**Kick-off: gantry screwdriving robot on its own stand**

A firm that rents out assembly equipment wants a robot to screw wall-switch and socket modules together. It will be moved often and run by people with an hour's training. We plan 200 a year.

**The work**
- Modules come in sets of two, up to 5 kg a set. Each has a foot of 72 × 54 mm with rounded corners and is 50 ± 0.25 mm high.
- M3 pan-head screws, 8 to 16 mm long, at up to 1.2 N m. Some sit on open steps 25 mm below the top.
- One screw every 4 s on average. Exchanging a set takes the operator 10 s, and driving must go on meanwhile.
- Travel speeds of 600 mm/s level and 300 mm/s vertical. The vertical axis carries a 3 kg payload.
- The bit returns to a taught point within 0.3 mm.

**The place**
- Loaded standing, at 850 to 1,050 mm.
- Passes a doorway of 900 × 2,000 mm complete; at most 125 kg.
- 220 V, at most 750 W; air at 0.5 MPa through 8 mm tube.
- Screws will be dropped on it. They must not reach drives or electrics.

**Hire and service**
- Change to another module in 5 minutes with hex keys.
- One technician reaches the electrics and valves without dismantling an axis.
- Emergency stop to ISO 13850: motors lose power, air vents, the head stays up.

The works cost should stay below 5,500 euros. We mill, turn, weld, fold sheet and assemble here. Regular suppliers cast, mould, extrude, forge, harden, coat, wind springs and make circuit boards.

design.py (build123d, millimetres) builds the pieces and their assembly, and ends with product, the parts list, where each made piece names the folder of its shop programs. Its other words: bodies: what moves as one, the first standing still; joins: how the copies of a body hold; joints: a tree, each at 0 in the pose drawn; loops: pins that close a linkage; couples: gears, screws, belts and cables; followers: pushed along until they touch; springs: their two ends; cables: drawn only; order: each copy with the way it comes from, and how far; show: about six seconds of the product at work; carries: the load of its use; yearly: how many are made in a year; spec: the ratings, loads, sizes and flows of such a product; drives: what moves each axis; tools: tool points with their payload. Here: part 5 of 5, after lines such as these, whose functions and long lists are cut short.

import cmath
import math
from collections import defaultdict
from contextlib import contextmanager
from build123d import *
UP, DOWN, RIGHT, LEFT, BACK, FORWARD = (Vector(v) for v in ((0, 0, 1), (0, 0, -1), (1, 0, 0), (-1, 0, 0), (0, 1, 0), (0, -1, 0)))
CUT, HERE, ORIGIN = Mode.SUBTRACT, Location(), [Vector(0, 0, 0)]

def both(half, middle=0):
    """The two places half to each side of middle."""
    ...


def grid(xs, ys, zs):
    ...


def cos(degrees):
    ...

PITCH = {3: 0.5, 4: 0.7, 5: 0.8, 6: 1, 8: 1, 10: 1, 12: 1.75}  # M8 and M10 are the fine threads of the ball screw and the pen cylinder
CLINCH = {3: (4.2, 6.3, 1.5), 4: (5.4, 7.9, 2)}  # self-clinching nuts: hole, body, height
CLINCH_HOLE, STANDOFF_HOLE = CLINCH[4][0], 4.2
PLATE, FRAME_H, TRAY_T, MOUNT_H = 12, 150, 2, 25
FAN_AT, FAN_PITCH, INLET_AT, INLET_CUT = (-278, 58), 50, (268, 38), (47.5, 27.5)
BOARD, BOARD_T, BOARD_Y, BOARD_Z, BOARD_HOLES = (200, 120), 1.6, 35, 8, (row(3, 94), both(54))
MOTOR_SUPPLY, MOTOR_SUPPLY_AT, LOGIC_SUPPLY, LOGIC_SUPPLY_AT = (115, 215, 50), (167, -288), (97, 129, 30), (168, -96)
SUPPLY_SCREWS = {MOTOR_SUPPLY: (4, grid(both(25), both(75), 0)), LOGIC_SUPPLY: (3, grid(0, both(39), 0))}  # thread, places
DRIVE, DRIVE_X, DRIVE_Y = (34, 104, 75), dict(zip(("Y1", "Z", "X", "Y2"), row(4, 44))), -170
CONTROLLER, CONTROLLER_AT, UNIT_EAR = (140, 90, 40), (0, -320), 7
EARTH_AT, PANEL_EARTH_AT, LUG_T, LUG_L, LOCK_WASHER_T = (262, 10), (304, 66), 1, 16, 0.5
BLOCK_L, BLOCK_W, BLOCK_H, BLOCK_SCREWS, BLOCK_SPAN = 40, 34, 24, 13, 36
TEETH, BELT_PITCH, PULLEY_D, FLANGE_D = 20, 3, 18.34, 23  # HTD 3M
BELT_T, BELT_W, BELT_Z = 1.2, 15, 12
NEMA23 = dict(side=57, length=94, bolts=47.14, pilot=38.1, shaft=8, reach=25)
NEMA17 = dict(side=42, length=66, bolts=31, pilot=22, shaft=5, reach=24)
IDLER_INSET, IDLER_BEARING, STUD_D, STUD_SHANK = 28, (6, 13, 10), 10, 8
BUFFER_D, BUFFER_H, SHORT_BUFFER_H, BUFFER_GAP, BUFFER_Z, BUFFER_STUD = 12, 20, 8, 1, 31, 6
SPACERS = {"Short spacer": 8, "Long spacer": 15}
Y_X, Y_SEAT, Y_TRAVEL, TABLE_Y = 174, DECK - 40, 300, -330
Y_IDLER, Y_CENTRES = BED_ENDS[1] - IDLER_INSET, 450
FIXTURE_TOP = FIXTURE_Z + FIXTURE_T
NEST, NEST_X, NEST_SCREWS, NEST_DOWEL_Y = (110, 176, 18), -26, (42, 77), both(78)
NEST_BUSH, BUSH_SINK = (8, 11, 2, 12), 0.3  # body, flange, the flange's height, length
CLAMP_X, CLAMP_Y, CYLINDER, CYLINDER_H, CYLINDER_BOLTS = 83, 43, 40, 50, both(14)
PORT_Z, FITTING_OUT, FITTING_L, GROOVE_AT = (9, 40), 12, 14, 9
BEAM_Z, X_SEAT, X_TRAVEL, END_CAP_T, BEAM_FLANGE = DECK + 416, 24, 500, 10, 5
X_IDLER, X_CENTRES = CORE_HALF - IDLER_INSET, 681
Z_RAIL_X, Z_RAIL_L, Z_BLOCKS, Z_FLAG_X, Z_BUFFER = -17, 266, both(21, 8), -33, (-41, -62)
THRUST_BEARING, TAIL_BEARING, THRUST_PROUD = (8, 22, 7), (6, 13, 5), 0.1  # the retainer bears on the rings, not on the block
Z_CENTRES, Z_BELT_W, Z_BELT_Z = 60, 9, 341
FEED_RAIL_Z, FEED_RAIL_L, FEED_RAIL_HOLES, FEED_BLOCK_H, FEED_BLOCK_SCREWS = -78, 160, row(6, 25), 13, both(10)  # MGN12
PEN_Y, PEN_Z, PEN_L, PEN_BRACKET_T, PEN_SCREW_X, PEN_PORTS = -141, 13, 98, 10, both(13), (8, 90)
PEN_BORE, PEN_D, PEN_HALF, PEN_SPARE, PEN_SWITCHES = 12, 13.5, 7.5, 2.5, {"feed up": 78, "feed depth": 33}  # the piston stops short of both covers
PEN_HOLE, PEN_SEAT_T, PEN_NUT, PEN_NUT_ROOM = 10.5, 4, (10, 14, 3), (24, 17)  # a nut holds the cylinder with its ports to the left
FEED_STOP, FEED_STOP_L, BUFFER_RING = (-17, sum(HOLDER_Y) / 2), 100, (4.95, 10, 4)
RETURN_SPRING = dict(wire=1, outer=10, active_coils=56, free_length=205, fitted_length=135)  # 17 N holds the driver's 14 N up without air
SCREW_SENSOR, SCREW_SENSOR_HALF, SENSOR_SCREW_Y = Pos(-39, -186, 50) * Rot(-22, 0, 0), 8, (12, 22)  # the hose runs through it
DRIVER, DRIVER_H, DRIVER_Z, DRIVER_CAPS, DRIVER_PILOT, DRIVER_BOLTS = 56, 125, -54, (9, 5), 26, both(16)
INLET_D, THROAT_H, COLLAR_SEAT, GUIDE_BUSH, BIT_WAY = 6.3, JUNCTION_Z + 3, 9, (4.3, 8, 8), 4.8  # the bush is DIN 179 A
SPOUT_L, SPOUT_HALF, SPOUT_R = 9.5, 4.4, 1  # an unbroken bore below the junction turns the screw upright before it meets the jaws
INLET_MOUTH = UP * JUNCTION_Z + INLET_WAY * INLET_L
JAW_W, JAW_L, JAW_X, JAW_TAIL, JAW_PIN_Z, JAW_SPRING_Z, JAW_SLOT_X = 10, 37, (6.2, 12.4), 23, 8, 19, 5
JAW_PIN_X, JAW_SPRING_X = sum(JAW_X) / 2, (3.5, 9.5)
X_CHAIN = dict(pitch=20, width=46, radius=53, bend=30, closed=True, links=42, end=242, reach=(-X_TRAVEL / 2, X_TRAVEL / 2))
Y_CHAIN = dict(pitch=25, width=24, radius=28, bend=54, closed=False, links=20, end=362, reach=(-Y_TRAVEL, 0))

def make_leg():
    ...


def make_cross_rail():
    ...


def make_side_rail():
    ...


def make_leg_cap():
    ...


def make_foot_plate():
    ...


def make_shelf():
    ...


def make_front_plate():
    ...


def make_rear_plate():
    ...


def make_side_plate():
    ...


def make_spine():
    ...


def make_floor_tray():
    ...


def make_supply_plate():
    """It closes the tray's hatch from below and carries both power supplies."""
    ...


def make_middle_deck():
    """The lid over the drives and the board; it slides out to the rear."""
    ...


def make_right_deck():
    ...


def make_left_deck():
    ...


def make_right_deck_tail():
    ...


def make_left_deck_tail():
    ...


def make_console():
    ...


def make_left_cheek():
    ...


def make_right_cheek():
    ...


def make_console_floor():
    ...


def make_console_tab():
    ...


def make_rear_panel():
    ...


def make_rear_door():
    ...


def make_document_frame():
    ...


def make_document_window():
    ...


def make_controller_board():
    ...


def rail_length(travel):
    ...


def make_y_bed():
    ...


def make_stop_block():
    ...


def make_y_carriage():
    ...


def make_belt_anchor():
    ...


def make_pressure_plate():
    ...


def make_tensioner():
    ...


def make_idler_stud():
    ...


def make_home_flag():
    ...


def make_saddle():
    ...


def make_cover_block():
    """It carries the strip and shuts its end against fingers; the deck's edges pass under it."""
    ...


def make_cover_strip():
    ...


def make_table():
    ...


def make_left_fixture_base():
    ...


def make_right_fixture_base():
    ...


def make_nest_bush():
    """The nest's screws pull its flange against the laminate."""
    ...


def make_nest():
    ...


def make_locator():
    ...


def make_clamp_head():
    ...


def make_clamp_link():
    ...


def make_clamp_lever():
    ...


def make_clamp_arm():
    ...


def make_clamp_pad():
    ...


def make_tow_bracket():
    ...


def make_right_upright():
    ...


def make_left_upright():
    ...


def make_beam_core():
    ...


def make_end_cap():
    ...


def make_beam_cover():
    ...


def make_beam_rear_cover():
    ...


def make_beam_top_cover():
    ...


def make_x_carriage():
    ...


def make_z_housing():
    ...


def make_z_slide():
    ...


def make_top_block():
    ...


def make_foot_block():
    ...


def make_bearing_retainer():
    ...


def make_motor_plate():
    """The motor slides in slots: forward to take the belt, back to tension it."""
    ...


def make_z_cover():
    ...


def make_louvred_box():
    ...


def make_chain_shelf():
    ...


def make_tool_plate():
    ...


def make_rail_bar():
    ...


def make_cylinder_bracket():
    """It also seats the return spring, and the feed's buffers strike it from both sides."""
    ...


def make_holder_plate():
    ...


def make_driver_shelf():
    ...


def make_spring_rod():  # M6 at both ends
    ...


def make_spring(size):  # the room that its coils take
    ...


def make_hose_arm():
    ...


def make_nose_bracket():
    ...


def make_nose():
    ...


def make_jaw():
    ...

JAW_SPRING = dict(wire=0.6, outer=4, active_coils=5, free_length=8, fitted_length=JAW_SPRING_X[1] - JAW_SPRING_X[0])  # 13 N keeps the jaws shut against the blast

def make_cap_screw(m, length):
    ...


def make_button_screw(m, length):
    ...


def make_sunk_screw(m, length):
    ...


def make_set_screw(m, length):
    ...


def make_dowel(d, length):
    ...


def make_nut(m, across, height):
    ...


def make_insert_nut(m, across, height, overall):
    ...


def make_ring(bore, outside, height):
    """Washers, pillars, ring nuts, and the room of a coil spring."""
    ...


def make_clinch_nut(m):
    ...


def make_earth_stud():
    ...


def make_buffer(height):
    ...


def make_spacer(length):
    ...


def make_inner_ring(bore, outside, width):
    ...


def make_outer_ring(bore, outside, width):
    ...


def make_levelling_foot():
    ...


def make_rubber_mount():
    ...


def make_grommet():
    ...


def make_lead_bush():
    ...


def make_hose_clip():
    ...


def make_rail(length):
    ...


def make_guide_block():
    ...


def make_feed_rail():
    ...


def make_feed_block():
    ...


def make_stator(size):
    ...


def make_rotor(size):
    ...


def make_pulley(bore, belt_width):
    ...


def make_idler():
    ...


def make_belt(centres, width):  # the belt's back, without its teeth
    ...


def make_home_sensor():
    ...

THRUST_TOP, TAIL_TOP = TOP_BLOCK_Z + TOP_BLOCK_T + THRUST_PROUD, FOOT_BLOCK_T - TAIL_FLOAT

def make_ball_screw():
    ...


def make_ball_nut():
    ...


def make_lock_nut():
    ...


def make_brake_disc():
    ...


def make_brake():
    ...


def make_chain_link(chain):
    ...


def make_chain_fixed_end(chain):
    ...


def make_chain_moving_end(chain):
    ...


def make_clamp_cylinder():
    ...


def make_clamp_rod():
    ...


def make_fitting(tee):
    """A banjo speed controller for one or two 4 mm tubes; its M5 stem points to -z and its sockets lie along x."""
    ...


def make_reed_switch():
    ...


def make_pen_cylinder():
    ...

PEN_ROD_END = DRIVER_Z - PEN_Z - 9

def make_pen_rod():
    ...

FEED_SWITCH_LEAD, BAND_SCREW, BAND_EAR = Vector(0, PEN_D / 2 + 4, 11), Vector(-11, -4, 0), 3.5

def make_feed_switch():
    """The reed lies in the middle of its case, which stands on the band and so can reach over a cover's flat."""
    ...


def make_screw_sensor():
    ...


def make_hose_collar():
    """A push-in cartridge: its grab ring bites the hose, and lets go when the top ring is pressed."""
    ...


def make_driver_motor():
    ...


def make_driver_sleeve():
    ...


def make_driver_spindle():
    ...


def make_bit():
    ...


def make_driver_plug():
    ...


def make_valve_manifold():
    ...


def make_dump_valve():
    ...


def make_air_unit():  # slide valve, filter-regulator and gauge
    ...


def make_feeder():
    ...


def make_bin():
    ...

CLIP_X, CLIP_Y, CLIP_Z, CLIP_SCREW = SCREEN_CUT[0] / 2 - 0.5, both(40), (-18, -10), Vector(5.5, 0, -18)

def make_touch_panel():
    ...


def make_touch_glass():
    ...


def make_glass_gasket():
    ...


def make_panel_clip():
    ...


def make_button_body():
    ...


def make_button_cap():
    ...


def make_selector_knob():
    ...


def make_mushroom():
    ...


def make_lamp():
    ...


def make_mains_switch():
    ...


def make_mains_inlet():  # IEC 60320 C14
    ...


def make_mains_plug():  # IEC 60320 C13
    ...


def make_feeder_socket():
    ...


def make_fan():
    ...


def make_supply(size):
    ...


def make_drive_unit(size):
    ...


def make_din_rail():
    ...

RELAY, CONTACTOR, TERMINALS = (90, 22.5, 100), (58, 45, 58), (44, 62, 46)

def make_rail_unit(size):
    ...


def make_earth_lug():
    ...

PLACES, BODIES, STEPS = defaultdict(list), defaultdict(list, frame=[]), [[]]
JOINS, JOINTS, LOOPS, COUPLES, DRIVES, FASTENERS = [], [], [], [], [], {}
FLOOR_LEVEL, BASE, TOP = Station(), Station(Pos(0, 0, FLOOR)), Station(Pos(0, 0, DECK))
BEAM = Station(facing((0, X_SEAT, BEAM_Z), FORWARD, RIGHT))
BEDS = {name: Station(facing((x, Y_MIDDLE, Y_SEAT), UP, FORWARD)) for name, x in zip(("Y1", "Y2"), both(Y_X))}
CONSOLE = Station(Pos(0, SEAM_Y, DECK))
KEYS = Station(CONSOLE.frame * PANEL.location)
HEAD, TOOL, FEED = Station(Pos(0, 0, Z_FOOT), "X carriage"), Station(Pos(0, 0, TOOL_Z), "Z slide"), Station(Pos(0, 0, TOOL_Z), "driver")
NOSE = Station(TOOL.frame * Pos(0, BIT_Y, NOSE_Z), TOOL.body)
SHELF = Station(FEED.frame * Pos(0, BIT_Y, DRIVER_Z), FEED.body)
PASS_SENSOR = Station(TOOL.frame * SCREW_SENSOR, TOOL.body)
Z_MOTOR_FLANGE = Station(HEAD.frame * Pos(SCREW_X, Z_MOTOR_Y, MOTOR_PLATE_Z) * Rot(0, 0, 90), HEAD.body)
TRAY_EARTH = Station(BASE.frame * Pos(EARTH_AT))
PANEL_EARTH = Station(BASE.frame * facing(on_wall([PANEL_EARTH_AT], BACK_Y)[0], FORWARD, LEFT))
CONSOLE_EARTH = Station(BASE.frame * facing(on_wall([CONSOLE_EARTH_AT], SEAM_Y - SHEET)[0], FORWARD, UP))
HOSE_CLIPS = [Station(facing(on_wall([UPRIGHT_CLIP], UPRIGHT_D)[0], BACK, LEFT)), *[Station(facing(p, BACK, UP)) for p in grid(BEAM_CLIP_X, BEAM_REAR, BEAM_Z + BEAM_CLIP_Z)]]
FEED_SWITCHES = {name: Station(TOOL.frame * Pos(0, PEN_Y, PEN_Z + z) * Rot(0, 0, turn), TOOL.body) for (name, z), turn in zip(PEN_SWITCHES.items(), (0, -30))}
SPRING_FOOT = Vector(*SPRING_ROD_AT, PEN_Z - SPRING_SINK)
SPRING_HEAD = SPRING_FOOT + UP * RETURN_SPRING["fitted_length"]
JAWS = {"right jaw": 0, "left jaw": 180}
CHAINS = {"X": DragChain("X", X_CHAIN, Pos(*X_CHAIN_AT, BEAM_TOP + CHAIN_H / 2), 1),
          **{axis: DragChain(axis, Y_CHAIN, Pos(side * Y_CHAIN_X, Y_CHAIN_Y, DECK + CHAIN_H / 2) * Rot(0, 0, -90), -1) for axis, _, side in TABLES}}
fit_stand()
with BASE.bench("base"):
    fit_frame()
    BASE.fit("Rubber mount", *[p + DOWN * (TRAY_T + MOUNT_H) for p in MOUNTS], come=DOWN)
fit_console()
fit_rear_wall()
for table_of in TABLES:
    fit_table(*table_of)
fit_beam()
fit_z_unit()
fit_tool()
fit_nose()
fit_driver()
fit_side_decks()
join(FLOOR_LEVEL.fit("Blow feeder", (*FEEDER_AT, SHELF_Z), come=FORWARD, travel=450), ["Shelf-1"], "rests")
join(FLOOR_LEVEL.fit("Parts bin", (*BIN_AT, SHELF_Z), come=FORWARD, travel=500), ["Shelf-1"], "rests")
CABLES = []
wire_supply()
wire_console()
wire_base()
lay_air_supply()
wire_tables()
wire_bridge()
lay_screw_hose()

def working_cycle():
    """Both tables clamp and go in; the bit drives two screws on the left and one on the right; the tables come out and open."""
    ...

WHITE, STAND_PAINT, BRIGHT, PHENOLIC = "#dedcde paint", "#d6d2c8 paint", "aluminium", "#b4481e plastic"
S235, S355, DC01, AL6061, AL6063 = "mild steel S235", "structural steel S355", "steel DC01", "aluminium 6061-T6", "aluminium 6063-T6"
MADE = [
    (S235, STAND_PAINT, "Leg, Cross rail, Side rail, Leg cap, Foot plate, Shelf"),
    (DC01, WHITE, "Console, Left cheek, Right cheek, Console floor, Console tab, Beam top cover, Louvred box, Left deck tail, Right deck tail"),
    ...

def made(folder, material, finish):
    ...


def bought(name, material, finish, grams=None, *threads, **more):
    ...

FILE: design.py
def thread(d, length, points, way, male=False, pitch=None):
    return [{"male": male, "d": d, "pitch": pitch or PITCH[d], "from": p, "to": p + way * length} for p in points]


AXIS_MOTOR, Z_MOTOR = "closed-loop stepper motor NEMA 23, 2 N m, 48 V 4 A, with 1000-line encoder", "closed-loop stepper motor NEMA 17, 0.6 N m, 48 V 2 A, with 1000-line encoder"
BALL_SCREW, BRAKE, SCREWDRIVER = "ball screw 1210 with flanged nut and machined ends", "power-off brake 24 V 5 W, 0.4 N m, D-bore 8", "servo screwdriver 48 V 150 W, planetary 5:1, 2.9 N m, with encoder"
CLAMP_CYLINDER, PEN_CYLINDER, TOUCH_PANEL = "compact air cylinder 25 x 20 with eye rod", "pen air cylinder 12 x 65 with long rod and two band reed switches", "touch panel 7 inch, 24 V 5 W"
PUSH_BUTTON, SELECTOR, STOP_BUTTON = "push button 22 mm, 24 V, 2 NO", "selector switch 22 mm, 24 V, 1 NO", "emergency stop button 22 mm, 24 V, 2 NC"
BUTTON_THREAD, STEEL, NYLON, BLACK = thread(22, 14, ORIGIN, DOWN, True, 1), "steel", "PA6", "black plastic"
IDLER = "toothed idler HTD 3M, 20 teeth, with double-row ball bearing, bore 6"
BUFFER_THREAD = thread(4, BUFFER_STUD, ORIGIN, DOWN, True)
BOUGHT = {
    "Levelling foot": bought("levelling foot 50, stem M12", STEEL, "zinc steel", 190, thread(12, 60, grid(0, 0, 85), DOWN, True)),
    "Foot nut": {"bought": "ISO4032 M12"},
    "Rod nut": {"bought": "ISO4032 M5"},
    "Stop washer": {"bought": "ISO7089 M5"},
    "Spring washer": {"bought": "ISO7089 M6"},
    "Spring nut": {"bought": "ISO7040 M6"},
    "Earth nut": {"bought": "ISO4032 M4"},
    "Earth stud": {"bought": "STUD M4x8"},
    "Toothed washer": bought("toothed lock washer DIN 6797 A 4.3", STEEL, "zinc steel"),
    "Idler washer": {"bought": "ISO7089 M3"},
    **{f"Clinch nut M{m}": {"bought": f"CLINCH M{m}"} for m in CLINCH},
    "Board pillar": {"bought": "STANDOFF M3x10"},
    "Rubber mount": bought("rubber-metal machine mount 25 x 25, 70 Shore A, M6 stud and bush", STEEL, "black rubber", 32, thread(6, 8, ORIGIN, UP), thread(6, 12, grid(0, 0, MOUNT_H), UP, True)),
    "Lead bush": bought("rubber bush for a lead of 3 in a hole of 4.5", "rubber", "black rubber"),
    "Grommet": bought("cable grommet 11 for a hole of 16", "rubber", "black rubber"),
    "Buffer": bought("polyurethane buffer 12 x 20, 90 Shore A, steel stud M4", "TPU", "black rubber", 4, BUFFER_THREAD),
    "Short buffer": bought("polyurethane buffer 12 x 8, 95 Shore A, steel stud M4", "TPU", "black rubber", 2.5, BUFFER_THREAD),
    "Buffer ring": bought("polyurethane damping washer for M5, 10 x 4, 90 Shore A", "TPU", "black rubber"),
    "Hose clip": bought("P-clip 8", NYLON, "white plastic"),
    **{piece: bought(f"hexagon spacer M4 x {length}, male and female", STEEL, "zinc steel", None, BUFFER_THREAD, thread(4, BUFFER_STUD + 1, grid(0, 0, length), DOWN))
       for piece, length in SPACERS.items()},
    "X rail": bought("linear guide rail EG15 x 616", STEEL, STEEL, 770),
    "Y rail": bought("linear guide rail EG15 x 416", STEEL, STEEL, 520),
    "Z rail": bought("linear guide rail EG15 x 266", STEEL, STEEL, 330),
    "Guide block": bought("linear guide ball block EGH15SA", STEEL, STEEL, 90, thread(4, 6, grid(0, both(BLOCK_SCREWS), BLOCK_H), DOWN)),
    "Feed rail": bought("linear guide rail MGN12 x 160", STEEL, "blackened steel", 100),
    "Feed block": bought("linear guide ball block MGN12H", STEEL, STEEL, 54, thread(3, 3.5, grid(FEED_BLOCK_SCREWS, FEED_BLOCK_SCREWS, FEED_BLOCK_H), DOWN)),
    "Axis motor": bought(AXIS_MOTOR, STEEL, "black paint", 950),
    "Axis motor rotor": bought(AXIS_MOTOR, STEEL, STEEL, 280),
    "Z motor": bought(Z_MOTOR, STEEL, "black paint", 370, thread(3, 5, grid(both(NEMA17["bolts"] / 2), both(NEMA17["bolts"] / 2), 0), DOWN)),
    "Z motor rotor": bought(Z_MOTOR, STEEL, STEEL, 80),
    **{piece: bought(f"timing pulley HTD 3M, 20 teeth, bore {bore}", AL6061, BRIGHT, None, *[thread(4, 8 - bore / 2, [way * 8], -way) for way in (RIGHT, BACK)])
       for piece, bore in (("Axis pulley", 8), ("Screw pulley", 6), ("Z motor pulley", 5))},
    **{f"{axis} belt": bought(f"timing belt HTD {2 * centres + TEETH * BELT_PITCH}-3M-{width}", "rubber CR", "black rubber")
       for axis, centres, width in (("X", X_CENTRES, BELT_W), ("Y", Y_CENTRES, BELT_W), ("Z", Z_CENTRES, Z_BELT_W))},
    "Idler": bought(IDLER, AL6061, BRIGHT),
    **{f"Idler bearing {ring} ring": bought(IDLER, STEEL, STEEL) for ring in ("inner", "outer")},
    **{f"Tail bearing {ring} ring": {"bought": "BEARING 686"} for ring in ("inner", "outer")},
    **{f"Thrust bearing {ring} ring": bought("angular contact ball bearing 708A, 8 x 22 x 7", STEEL, STEEL) for ring in ("inner", "outer")},
    "Home sensor": bought("slotted photo sensor 24 V NPN", NYLON, BLACK, 3),
    "Ball screw": bought(BALL_SCREW, STEEL, STEEL, 250, thread(8, 12, grid(0, 0, THRUST_TOP + 11), DOWN, True)),
    "Ball nut": bought(BALL_SCREW, STEEL, STEEL, 130),
    "Lock nut": bought("bearing lock nut M8x1", STEEL, "blackened steel", None, thread(8, 8, ORIGIN, UP)),
    "Brake": bought(BRAKE, STEEL, "blackened steel", 110),
    "Brake disc": bought(BRAKE, STEEL, STEEL, 20),
    **{f"{axis} chain {part}": bought(f"drag chain {size}, {part}", NYLON, "#26262c plastic")
       for axis, size in (("X", "16 x 37, closed, pitch 20"), ("Y", "16 x 15, pitch 25")) for part in ("link", "fixed end", "moving end")},
    "Clamp cylinder": bought(CLAMP_CYLINDER, AL6063, BRIGHT, 160, thread(5, 5, grid(CYLINDER / 2, 0, PORT_Z), LEFT)),
    "Clamp rod": bought(CLAMP_CYLINDER, STEEL, STEEL, 45),
    "Nest bush": bought("flanged press-in threaded bush M5 x 12, knurled", STEEL, "zinc steel", None, thread(5, NEST_BUSH[3], ORIGIN, UP)),
    **{f"Air {kind}": bought(f"meter-out speed controller M5 with push-in {kind} for 4 mm tube", "brass", "dark grey plastic", 8, thread(5, 4, ORIGIN, DOWN, True))
       for kind in ("elbow", "tee")},
    "Reed switch": bought("cylinder reed switch 24 V with groove clip", NYLON, "#1f7f84 plastic"),
    "Feed cylinder": bought(PEN_CYLINDER, STEEL, "stainless steel", 45, thread(10, 8, ORIGIN, DOWN, True), thread(5, 4.5, grid(-PEN_HALF, 0, PEN_PORTS), RIGHT)),
    "Cylinder nut": bought("thin hexagon nut M10x1, 14 x 3", STEEL, "zinc steel", None, thread(PEN_NUT[0], PEN_NUT[2], ORIGIN, UP)),
    "Feed rod": bought(PEN_CYLINDER, STEEL, STEEL, 27, thread(5, 15, grid(0, 0, PEN_ROD_END), UP, True)),
    "Feed switch": bought(PEN_CYLINDER, STEEL, "stainless steel", 6, thread(3, BAND_EAR, grid(BAND_SCREW.X, -BAND_SCREW.Y, 0), FORWARD)),
    "Screw sensor": bought("inductive ring sensor for 8 mm hose, 24 V NPN", NYLON, "#c9c9c6 plastic", 15, thread(3, SCREW_SENSOR_HALF, grid(-SCREW_SENSOR_HALF, SENSOR_SCREW_Y, 0), RIGHT)),
    "Hose collar": bought("press-in cartridge with grab ring and seal for 8 mm hose", "brass", "chrome"),
    "Guide bush": bought("drill bush DIN 179 A 4.3 x 8, hardened and ground", STEEL, STEEL),
    "Driver motor": bought(SCREWDRIVER, STEEL, "#15161e paint", 720, thread(4, 10, grid(DRIVER_BOLTS, DRIVER_BOLTS, 0), UP), thread(16, 7, grid(0, 0, DRIVER_H), DOWN, pitch=1)),
    "Driver sleeve": bought(SCREWDRIVER, AL6063, "#3f8cc8 paint", 150),
    "Driver spindle": bought(SCREWDRIVER, STEEL, STEEL, 130),
    "Driver plug": bought("circular plug M16, 3 power poles of 10 A and 12 signal poles, keyed, with boot", NYLON, BLACK, 35, thread(16, 6, ORIGIN, DOWN, True, 1)),
    "Bit": bought("screwdriver bit PH1, 4 x 110, half-moon shank, hardened", STEEL, STEEL),
    "Valve manifold": bought("manifold with three 5/2 solenoid valves 24 V 2.5 W and silencers", AL6061, BRIGHT, 380),
    "Dump valve": bought("3/2 soft-start and dump solenoid valve, normally closed, 24 V 3 W, with pressure switch", AL6061, BRIGHT, 260),
    "Air unit": bought("slide valve and filter-regulator G1/4 with gauge", AL6061, "dark grey paint", 330),
    "Blow feeder": bought("blow feeder for M3 screws, 24 V 30 W", STEEL, "#c9c9c6 paint", 15000),
    "Parts bin": bought("stacking bin 330 x 230 x 110", "PP", "#1236a8 plastic", prop=True),
    "Touch panel": bought(TOUCH_PANEL, "ABS", "#adb2b6 plastic", 650),
    "Touch glass": bought(TOUCH_PANEL, "glass", "#c0c6dc plastic", 65),
    "Glass gasket": bought(TOUCH_PANEL, "foam", "black rubber"),
    "Panel clip": bought(TOUCH_PANEL, NYLON, BLACK, None, thread(4, CLIP_Z[1] - CLIP_Z[0], [CLIP_SCREW], UP)),
    "Push button": bought(PUSH_BUTTON, NYLON, "chrome", 35, BUTTON_THREAD),
    **{f"{name} cap": bought(PUSH_BUTTON, "PC", f"{colour} plastic") for name, colour in (("White", "#d9d6e0"), ("Green", "#12804a"), ("Amber", "#d98a1a"))},
    "Selector": bought(SELECTOR, NYLON, "#6e1426 plastic", 35, BUTTON_THREAD),
    "Selector knob": bought(SELECTOR, "PC", "#6e1426 plastic"),
    "Emergency stop": bought(STOP_BUTTON, NYLON, "chrome", 40, BUTTON_THREAD),
    "Mushroom head": bought(STOP_BUTTON, "PC", "#c81e32 plastic"),
    "Button nut": bought("ring nut M22x1", NYLON, BLACK, None, thread(22, 5, ORIGIN, UP, pitch=1)),
    "Pilot lamp": bought("LED pilot lamp 19 mm, green, 24 V 0.4 W", "PC", "#c4ffe4 plastic", 14, thread(19, 12, ORIGIN, DOWN, True, 1)),
    "Lamp nut": bought("ring nut M19x1", NYLON, BLACK, None, thread(19, 4, ORIGIN, UP, pitch=1)),
    "Mains switch": bought("rocker switch 250 V 16 A, 2 poles", "PA6 V0", "#c8c8c8 plastic", 15),
    "Mains inlet": bought("mains inlet IEC C14 with 6.3 A fuse and filter, 250 V", "PA6 V0", BLACK, 70),
    "Mains plug": bought("mains cord 3 x 1 mm2 with IEC C13 plug, 250 V 10 A", "PVC", BLACK),
    "Feeder socket": bought("GX16 socket with its plug, 5 poles, keyed", "zinc", "chrome", 25, thread(16, 10, ORIGIN, DOWN, True, 1)),
    "Socket nut": bought("ring nut M16x1", "brass", "chrome", None, thread(16, 3, ORIGIN, UP, pitch=1)),
    "Fan": bought("fan 60 x 15, 24 V 2 W", "PBT-GF30", BLACK, 35, thread(4, 15, grid(both(FAN_PITCH / 2), both(FAN_PITCH / 2), 0), UP)),  # its screws cut their own thread
    "Motor supply": bought("enclosed power supply 220 V to 48 V 500 W, with terminal cover", AL6061, BRIGHT, 1000, thread(4, 6, SUPPLY_SCREWS[MOTOR_SUPPLY][1], UP)),
    "Logic supply": bought("enclosed power supply 220 V to 24 V 100 W, with terminal cover", AL6061, BRIGHT, 340, thread(3, 6, SUPPLY_SCREWS[LOGIC_SUPPLY][1], UP)),
    "Stepper drive": bought("closed-loop stepper driver 48 V 6 A", AL6061, "black paint", 280),
    "Driver controller": bought("screwdriver servo controller 48 V 10 A", AL6061, "black paint", 520),
    "Earth lug": bought("ring lug M4 for 1.5 mm2", "brass", "zinc steel"),

    "Mounting rail": bought("top-hat rail 35 x 7.5 x 250", STEEL, "zinc steel"),
    "Safety relay": bought("two-channel safety relay with monitored reset, 3 NO, 24 V 2 W", "PA6 V0", "yellow plastic", 190),
    "Contactor": bought("contactor 20 A, 250 V AC or 48 V DC, with mirror contact, coil 24 V 3 W", "PA6 V0", "grey plastic", 220),
    "Terminal blocks": bought("12 covered rail terminals 2.5 mm2, 24 A", "PA6 V0", "grey plastic", 110)}


def copies(piece, shape):
    return [place * shape for place in PLACES[piece]]


if __name__ == "__main__":
    assembly = Compound(children=[
        *copies("Leg", make_leg()),  # Leg
        *copies("Leg cap", make_leg_cap()),  # Leg cap
        *copies("Foot plate", make_foot_plate()),  # Foot plate
        *copies("Cross rail", make_cross_rail()),  # Cross rail
        *copies("Side rail", make_side_rail()),  # Side rail
        *copies("Shelf", make_shelf()),  # Shelf
        *copies("Levelling foot", make_levelling_foot()),  # Levelling foot
        *copies("Foot nut", make_nut(12, 18, 10.8)),  # Foot nut
        *copies("Side plate", make_side_plate()),  # Side plate
        *copies("Spine", make_spine()),  # Spine
        *copies("Front plate", make_front_plate()),  # Front plate
        *copies("Rear plate", make_rear_plate()),  # Rear plate
        *copies("Short spacer", make_spacer(SPACERS["Short spacer"])),  # Short spacer
        *copies("Buffer", make_buffer(BUFFER_H)),  # Buffer
        *copies("Y bed", make_y_bed()),  # Y bed
        *copies("Y rail", make_rail(rail_length(Y_TRAVEL))),  # Y rail
        *copies("Lead bush", make_lead_bush()),  # Lead bush
        *copies("Home sensor", make_home_sensor()),  # Home sensor
        *copies("Tensioner", make_tensioner()),  # Tensioner
        *copies("Idler stud", make_idler_stud()),  # Idler stud
        *copies("Guide block", make_guide_block()),  # Guide block
        *copies("Stop block", make_stop_block()),  # Stop block
        *copies("Idler", make_idler()),  # Idler
        *copies("Idler bearing outer ring", make_outer_ring(*IDLER_BEARING)),  # Idler bearing outer ring
        *copies("Idler bearing inner ring", make_inner_ring(*IDLER_BEARING)),  # Idler bearing inner ring
        *copies("Idler washer", make_ring(3.2, 7, 0.5)),  # Idler washer
        *copies("Axis motor", make_stator(NEMA23)),  # Axis motor
        *copies("Axis motor rotor", make_rotor(NEMA23)),  # Axis motor rotor
        *copies("Axis pulley", make_pulley(NEMA23["shaft"], BELT_W)),  # Axis pulley
        *copies("Y belt", make_belt(Y_CENTRES, BELT_W)),  # Y belt
        *copies("Belt anchor", make_belt_anchor()),  # Belt anchor
        *copies("Pressure plate", make_pressure_plate()),  # Pressure plate
        *copies("Y carriage", make_y_carriage()),  # Y carriage
        *copies("Home flag", make_home_flag()),  # Home flag
        *copies("Left upright", make_left_upright()),  # Left upright
        *copies("Right upright", make_right_upright()),  # Right upright
        *copies("Floor tray", make_floor_tray()),  # Floor tray
        *copies("Clinch nut M4", make_clinch_nut(4)),  # Clinch nut M4
        *copies("Board pillar", make_ring(3, STANDOFF_HOLE, BOARD_Z + TRAY_T)),  # Board pillar
        *copies("Supply plate", make_supply_plate()),  # Supply plate
        *copies("Motor supply", make_supply(MOTOR_SUPPLY)),  # Motor supply
        *copies("Logic supply", make_supply(LOGIC_SUPPLY)),  # Logic supply
        *copies("Stepper drive", make_drive_unit(DRIVE)),  # Stepper drive
        *copies("Driver controller", make_drive_unit(CONTROLLER)),  # Driver controller
        *copies("Mounting rail", make_din_rail()),  # Mounting rail
        *copies("Safety relay", make_rail_unit(RELAY)),  # Safety relay
        *copies("Contactor", make_rail_unit(CONTACTOR)),  # Contactor
        *copies("Terminal blocks", make_rail_unit(TERMINALS)),  # Terminal blocks
        *copies("Valve manifold", make_valve_manifold()),  # Valve manifold
        *copies("Dump valve", make_dump_valve()),  # Dump valve
        *copies("Toothed washer", make_ring(4.3, 8, LOCK_WASHER_T)),  # Toothed washer
        *copies("Earth lug", make_earth_lug()),  # Earth lug
        *copies("Controller board", make_controller_board()),  # Controller board
        *copies("Rubber mount", make_rubber_mount()),  # Rubber mount
        *copies("Console", make_console()),  # Console
        *copies("Left cheek", make_left_cheek()),  # Left cheek
        *copies("Right cheek", make_right_cheek()),  # Right cheek
        *copies("Earth stud", make_earth_stud()),  # Earth stud
        *copies("Console floor", make_console_floor()),  # Console floor
        *copies("Console tab", make_console_tab()),  # Console tab
        *copies("Earth nut", make_nut(4, 7, 3.2)),  # Earth nut
        *copies("Touch panel", make_touch_panel()),  # Touch panel
        *copies("Touch glass", make_touch_glass()),  # Touch glass
        *copies("Glass gasket", make_glass_gasket()),  # Glass gasket
        *copies("Panel clip", make_panel_clip()),  # Panel clip
        *copies("Selector", make_button_body()),  # Selector
        *copies("Selector knob", make_selector_knob()),  # Selector knob
        *copies("Push button", make_button_body()),  # Push button
        *copies("White cap", make_button_cap()),  # White cap
        *copies("Green cap", make_button_cap()),  # Green cap
        *copies("Amber cap", make_button_cap()),  # Amber cap
        *copies("Emergency stop", make_button_body()),  # Emergency stop
        *copies("Mushroom head", make_mushroom()),  # Mushroom head
        *copies("Button nut", make_ring(22, 29, 5)),  # Button nut
        *copies("Pilot lamp", make_lamp()),  # Pilot lamp
        *copies("Lamp nut", make_ring(19, 25, 4)),  # Lamp nut
        *copies("Mains switch", make_mains_switch()),  # Mains switch
        *copies("Rear panel", make_rear_panel()),  # Rear panel
        *copies("Grommet", make_grommet()),  # Grommet
        *copies("Mains inlet", make_mains_inlet()),  # Mains inlet
        *copies("Feeder socket", make_feeder_socket()),  # Feeder socket
        *copies("Socket nut", make_ring(16, 21, 3)),  # Socket nut
        *copies("Fan", make_fan()),  # Fan
        *copies("Left deck tail", make_left_deck_tail()),  # Left deck tail
        *copies("Right deck tail", make_right_deck_tail()),  # Right deck tail
        *copies("Rear door", make_rear_door()),  # Rear door
        *copies("Air unit", make_air_unit()),  # Air unit
        *copies("Mains plug", make_mains_plug()),  # Mains plug
        *copies("Middle deck", make_middle_deck()),  # Middle deck
        *copies("Left deck", make_left_deck()),  # Left deck
        *copies("Right deck", make_right_deck()),  # Right deck
        *copies("Cover block", make_cover_block()),  # Cover block
        *copies("Document window", make_document_window()),  # Document window
        *copies("Document frame", make_document_frame()),  # Document frame
        *copies("Saddle", make_saddle()),  # Saddle
        *copies("Cover strip", make_cover_strip()),  # Cover strip
        *copies("Table", make_table()),  # Table
        *copies("Left fixture base", make_left_fixture_base()),  # Left fixture base
        *copies("Nest bush", make_nest_bush()),  # Nest bush
        *copies("Nest", make_nest()),  # Nest
        *copies("Locator", make_locator()),  # Locator
        *copies("Tow bracket", make_tow_bracket()),  # Tow bracket
        *copies("Clamp cylinder", make_clamp_cylinder()),  # Clamp cylinder
        *copies("Clamp rod", make_clamp_rod()),  # Clamp rod
        *copies("Reed switch", make_reed_switch()),  # Reed switch
        *copies("Clamp head", make_clamp_head()),  # Clamp head
        *copies("Clamp lever", make_clamp_lever()),  # Clamp lever
        *copies("Clamp link", make_clamp_link()),  # Clamp link
        *copies("Air elbow", make_fitting(tee=False)),  # Air elbow
        *copies("Air tee", make_fitting(tee=True)),  # Air tee
        *copies("Left clamp arm", make_clamp_arm()),  # Left clamp arm
        *copies("Clamp pad", make_clamp_pad()),  # Clamp pad
        *copies("Right fixture base", make_right_fixture_base()),  # Right fixture base
        *copies("Right clamp arm", make_clamp_arm()),  # Right clamp arm
        *copies("Beam core", make_beam_core()),  # Beam core
        *copies("X rail", make_rail(rail_length(X_TRAVEL))),  # X rail
        *copies("X belt", make_belt(X_CENTRES, BELT_W)),  # X belt
        *copies("X carriage", make_x_carriage()),  # X carriage
        *copies("End cap", make_end_cap()),  # End cap
        *copies("Beam cover", make_beam_cover()),  # Beam cover
        *copies("Beam rear cover", make_beam_rear_cover()),  # Beam rear cover
        *copies("Beam top cover", make_beam_top_cover()),  # Beam top cover
        *copies("Z housing", make_z_housing()),  # Z housing
        *copies("Z rail", make_rail(Z_RAIL_L)),  # Z rail
        *copies("Motor plate", make_motor_plate()),  # Motor plate
        *copies("Z slide", make_z_slide()),  # Z slide
        *copies("Ball screw", make_ball_screw()),  # Ball screw
        *copies("Ball nut", make_ball_nut()),  # Ball nut
        *copies("Foot block", make_foot_block()),  # Foot block
        *copies("Short buffer", make_buffer(SHORT_BUFFER_H)),  # Short buffer
        *copies("Tail bearing outer ring", make_outer_ring(*TAIL_BEARING)),  # Tail bearing outer ring
        *copies("Tail bearing inner ring", make_inner_ring(*TAIL_BEARING)),  # Tail bearing inner ring
        *copies("Brake", make_brake()),  # Brake
        *copies("Brake disc", make_brake_disc()),  # Brake disc
        *copies("Top block", make_top_block()),  # Top block
        *copies("Long spacer", make_spacer(SPACERS["Long spacer"])),  # Long spacer
        *copies("Thrust bearing outer ring", make_outer_ring(*THRUST_BEARING)),  # Thrust bearing outer ring
        *copies("Thrust bearing inner ring", make_inner_ring(*THRUST_BEARING)),  # Thrust bearing inner ring
        *copies("Bearing retainer", make_bearing_retainer()),  # Bearing retainer
        *copies("Lock nut", make_lock_nut()),  # Lock nut
        *copies("Screw pulley", make_pulley(6, Z_BELT_W)),  # Screw pulley
        *copies("Z motor", make_stator(NEMA17)),  # Z motor
        *copies("Z motor rotor", make_rotor(NEMA17)),  # Z motor rotor
        *copies("Z motor pulley", make_pulley(NEMA17["shaft"], Z_BELT_W)),  # Z motor pulley
        *copies("Z belt", make_belt(Z_CENTRES, Z_BELT_W)),  # Z belt
        *copies("Z cover", make_z_cover()),  # Z cover
        *copies("Louvred box", make_louvred_box()),  # Louvred box
        *copies("Chain shelf", make_chain_shelf()),  # Chain shelf
        *copies("Clinch nut M3", make_clinch_nut(3)),  # Clinch nut M3
        *copies("Tool plate", make_tool_plate()),  # Tool plate
        *copies("Rail bar", make_rail_bar()),  # Rail bar
        *copies("Feed rail", make_feed_rail()),  # Feed rail
        *copies("Feed block", make_feed_block()),  # Feed block
        *copies("Cylinder bracket", make_cylinder_bracket()),  # Cylinder bracket
        *copies("Holder plate", make_holder_plate()),  # Holder plate
        *copies("Driver shelf", make_driver_shelf()),  # Driver shelf
        *copies("Rod nut", make_nut(5, 8, 4.7)),  # Rod nut
        *copies("Buffer ring", make_ring(*BUFFER_RING)),  # Buffer ring
        *copies("Stop washer", make_ring(5.3, 10, 1)),  # Stop washer
        *copies("Feed cylinder", make_pen_cylinder()),  # Feed cylinder
        *copies("Cylinder nut", make_nut(*PEN_NUT)),  # Cylinder nut
        *copies("Feed rod", make_pen_rod()),  # Feed rod
        *copies("Feed switch", make_feed_switch()),  # Feed switch
        *copies("Spring rod", make_spring_rod()),  # Spring rod
        *copies("Return spring", make_spring(RETURN_SPRING)),  # Return spring
        *copies("Spring washer", make_ring(6.4, 12, 1.6)),  # Spring washer
        *copies("Spring nut", make_insert_nut(6, 10, 5.2, 7)),  # Spring nut
        *copies("Hose arm", make_hose_arm()),  # Hose arm
        *copies("Screw sensor", make_screw_sensor()),  # Screw sensor
        *copies("Driver motor", make_driver_motor()),  # Driver motor
        *copies("Driver spindle", make_driver_spindle()),  # Driver spindle
        *copies("Driver sleeve", make_driver_sleeve()),  # Driver sleeve
        *copies("Driver plug", make_driver_plug()),  # Driver plug
        *copies("Bit", make_bit()),  # Bit
        *copies("Nose", make_nose()),  # Nose
        *copies("Guide bush", make_ring(*GUIDE_BUSH)),  # Guide bush
        *copies("Hose collar", make_hose_collar()),  # Hose collar
        *copies("Jaw spring", make_spring(JAW_SPRING)),  # Jaw spring
        *copies("Jaw", make_jaw()),  # Jaw
        *copies("Nose bracket", make_nose_bracket()),  # Nose bracket
        *copies("X chain fixed end", make_chain_fixed_end(X_CHAIN)),  # X chain fixed end
        *copies("X chain moving end", make_chain_moving_end(X_CHAIN)),  # X chain moving end
        *copies("X chain link", make_chain_link(X_CHAIN)),  # X chain link
        *copies("Y chain fixed end", make_chain_fixed_end(Y_CHAIN)),  # Y chain fixed end
        *copies("Y chain moving end", make_chain_moving_end(Y_CHAIN)),  # Y chain moving end
        *copies("Y chain link", make_chain_link(Y_CHAIN)),  # Y chain link
        *copies("Hose clip", make_hose_clip()),  # Hose clip
        *copies("Blow feeder", make_feeder()),  # Blow feeder
        *copies("Parts bin", make_bin()),  # Parts bin
        *copies("Button screw M3x6", make_button_screw(3, 6)),  # Button screw M3x6
        *copies("Button screw M3x8", make_button_screw(3, 8)),  # Button screw M3x8
        *copies("Button screw M3x10", make_button_screw(3, 10)),  # Button screw M3x10
        *copies("Button screw M4x6", make_button_screw(4, 6)),  # Button screw M4x6
        *copies("Button screw M4x8", make_button_screw(4, 8)),  # Button screw M4x8
        *copies("Button screw M4x10", make_button_screw(4, 10)),  # Button screw M4x10
        *copies("Button screw M4x12", make_button_screw(4, 12)),  # Button screw M4x12
        *copies("Button screw M5x20", make_button_screw(5, 20)),  # Button screw M5x20
        *copies("Button screw M6x50", make_button_screw(6, 50)),  # Button screw M6x50
        *copies("Cap screw M3x8", make_cap_screw(3, 8)),  # Cap screw M3x8
        *copies("Cap screw M3x10", make_cap_screw(3, 10)),  # Cap screw M3x10
        *copies("Cap screw M3x12", make_cap_screw(3, 12)),  # Cap screw M3x12
        *copies("Cap screw M4x8", make_cap_screw(4, 8)),  # Cap screw M4x8
        *copies("Cap screw M4x10", make_cap_screw(4, 10)),  # Cap screw M4x10
        *copies("Cap screw M4x12", make_cap_screw(4, 12)),  # Cap screw M4x12
        *copies("Cap screw M4x14", make_cap_screw(4, 14)),  # Cap screw M4x14
        *copies("Cap screw M4x16", make_cap_screw(4, 16)),  # Cap screw M4x16
        *copies("Cap screw M4x20", make_cap_screw(4, 20)),  # Cap screw M4x20
        *copies("Cap screw M4x65", make_cap_screw(4, 65)),  # Cap screw M4x65
        *copies("Cap screw M5x12", make_cap_screw(5, 12)),  # Cap screw M5x12
        *copies("Cap screw M5x16", make_cap_screw(5, 16)),  # Cap screw M5x16
        *copies("Cap screw M5x20", make_cap_screw(5, 20)),  # Cap screw M5x20
        *copies("Cap screw M5x25", make_cap_screw(5, 25)),  # Cap screw M5x25
        *copies("Cap screw M5x30", make_cap_screw(5, 30)),  # Cap screw M5x30
        *copies("Cap screw M5x40", make_cap_screw(5, 40)),  # Cap screw M5x40
        *copies("Cap screw M5x100", make_cap_screw(5, 100)),  # Cap screw M5x100
        *copies("Cap screw M6x8", make_cap_screw(6, 8)),  # Cap screw M6x8
        *copies("Cap screw M6x20", make_cap_screw(6, 20)),  # Cap screw M6x20
        *copies("Cap screw M6x25", make_cap_screw(6, 25)),  # Cap screw M6x25
        *copies("Set screw M4x4", make_set_screw(4, 4)),  # Set screw M4x4
        *copies("Set screw M4x8", make_set_screw(4, 8)),  # Set screw M4x8
        *copies("Sunk screw M4x20", make_sunk_screw(4, 20)),  # Sunk screw M4x20
        *copies("Sunk screw M5x16", make_sunk_screw(5, 16)),  # Sunk screw M5x16
        *copies("Sunk screw M5x20", make_sunk_screw(5, 20)),  # Sunk screw M5x20
        *copies("Sunk screw M5x25", make_sunk_screw(5, 25)),  # Sunk screw M5x25
        *copies("Dowel 2x18", make_dowel(2, 18)),  # Dowel 2x18
        *copies("Dowel 4x12", make_dowel(4, 12)),  # Dowel 4x12
        *copies("Dowel 4x18", make_dowel(4, 18)),  # Dowel 4x18
        *copies("Dowel 6x20", make_dowel(6, 20)),  # Dowel 6x20
        *copies("Dowel 6x28", make_dowel(6, 28)),  # Dowel 6x28
    ])

product = {
    "name": "Twin-table gantry screwdriving robot",
    "yearly": 200,
    "pieces": {
        **{piece: made(piece, material, finish) for material, finish, names in MADE for piece in names.split(", ")},
        "Left clamp arm": made("clamp arm", AL6061, "#86b5b0 paint"),
        "Right clamp arm": made("clamp arm", AL6061, "#4f8db8 paint"),
        **BOUGHT,
        **FASTENERS},
    "bodies": BODIES,
    "joins": JOINS,
    "joints": JOINTS,
    "loops": LOOPS,
    "couples": COUPLES,
    "drives": DRIVES,
    "followers": [{"joint": jaw, "between": [f"Jaw-{k}", "Bit-1"], "toward": -1} for k, jaw in enumerate(JAWS, 1)],
    "springs": [{"copy": f"Jaw spring-{k}", "from": [NOSE.body, NOSE.at((cos(turn) * JAW_SPRING_X[0], 0, JAW_SPRING_Z))],
                 "to": [jaw, NOSE.at((cos(turn) * JAW_SPRING_X[1], 0, JAW_SPRING_Z))]} for k, (jaw, turn) in enumerate(JAWS.items(), 1)]
    + [{"copy": "Return spring-1", "from": [TOOL.body, TOOL.at(SPRING_FOOT)], "to": [FEED.body, FEED.at(SPRING_HEAD)]}],
    "tools": [{"on": "Nose-1", "at": NOSE.at((0, 0, -JAW_L)), "payload_kg": 3},
              *[{"on": f"Nest-{k}", "at": [x, TABLE_Y, FIXTURE_TOP + NEST[2]], "payload_kg": 5} for k, x in enumerate(both(Y_X + NEST_X), 1)]],
    # Supply rails
    #   220 V, 3.4 A: cord, fused inlet and filter, rocker switch, terminals, then the logic supply and, through the mains contactor, the motor supply.
    #     Earth: from the inlet to a screw each in the tray and the rear panel, and a stud in the console; the deck's panels by toothed washers;
    #     both supplies through their plate and its six screws to the tray, so never live with the plate let down.
    #   48 V, 10.4 A: motor supply, second contactor (20 A), terminals, then 1.5 mm2 to four drives (6 A) and the driver's controller (10 A).
    #     Both contactors close together, so the supply starts softly into the drives' capacitors.
    #   24 V, 4.2 A: logic supply to the safety relay, both contactors' coils and the board, which feeds screen, fan, sensors and lamps.
    #   Safe 24 V, 1.9 A: from the board through the safety relay (socket "safety") to brake, dump valve, the three valves and the feeder.
    #   5 V, 0.2 A: made on the board.
    # Loads and inputs
    #   X, Y1, Y2 motors (4 A), Z motor (2 A) and their encoders: each on its own drive, by a motor lead (0.75 mm2) and an encoder lead;
    #     X through the right upright, Z on through the X chain. Step and direction: the board's four drive sockets.
    #   Screwdriver and its encoder: its controller, by the driver cable (3 x 0.75 mm2 and two screened pairs) through the X chain; start and result: socket "driver".
    #   Z brake (0.2 A): output "brake", through the X chain. Valves (3 x 0.1 A): "valves". Fan: "fan". Feeder (1.3 A): "feeder".
    #   Dump valve (0.1 A) and its pressure switch: "air".
    #   Home sensors: the four "home" inputs. Reed switches, in series on each table: "left clamps", "right clamps", through the Y chains.
    #   Feed switches: "feed up", "feed depth"; screw sensor: "screw"; all three through the X chain.
    #   Buttons and lamps: "left keys", "right keys". Touch panel: "screen".
    #   Stop button: each contact by its own two cores to the safety relay, which drops both contactors and the safe 24 V: the motors are dead,
    #     the brake holds Z, all air is vented and the spring lifts the bit. Only the white button's second contact, in series with
    #     the contactors' mirror contacts, resets it.
    # Air, 0.5 MPa: hose from the main, air unit, dump valve, then the feeder and the manifold; two tubes to each table's clamps and two to
    #   the feed cylinder, with a meter-out speed controller at every port. The screw hose comes from the feeder.
    "cables": CABLES,
    "order": STEPS[0],
    "show": working_cycle(),
    "carries": [{"on": ["Nest-1"], "newtons": 110}, {"on": ["Nest-2"], "newtons": 110}],  # 5 kg and the bit's thrust
    "spec": {"grams": 113000,  # an estimate: robot 72 kg, stand 26 kg, feeder 15 kg
             "volts": 220, "watts": 750,
             # The air that carries a screw through the nose. The cylinders' air runs in tubes and bought units only.
             "flows": [{"of": "air", "in": NOSE.at(INLET_MOUTH), "out": NOSE.at(UP * (1 - SPOUT_L)), "bore": 5.8}]}}
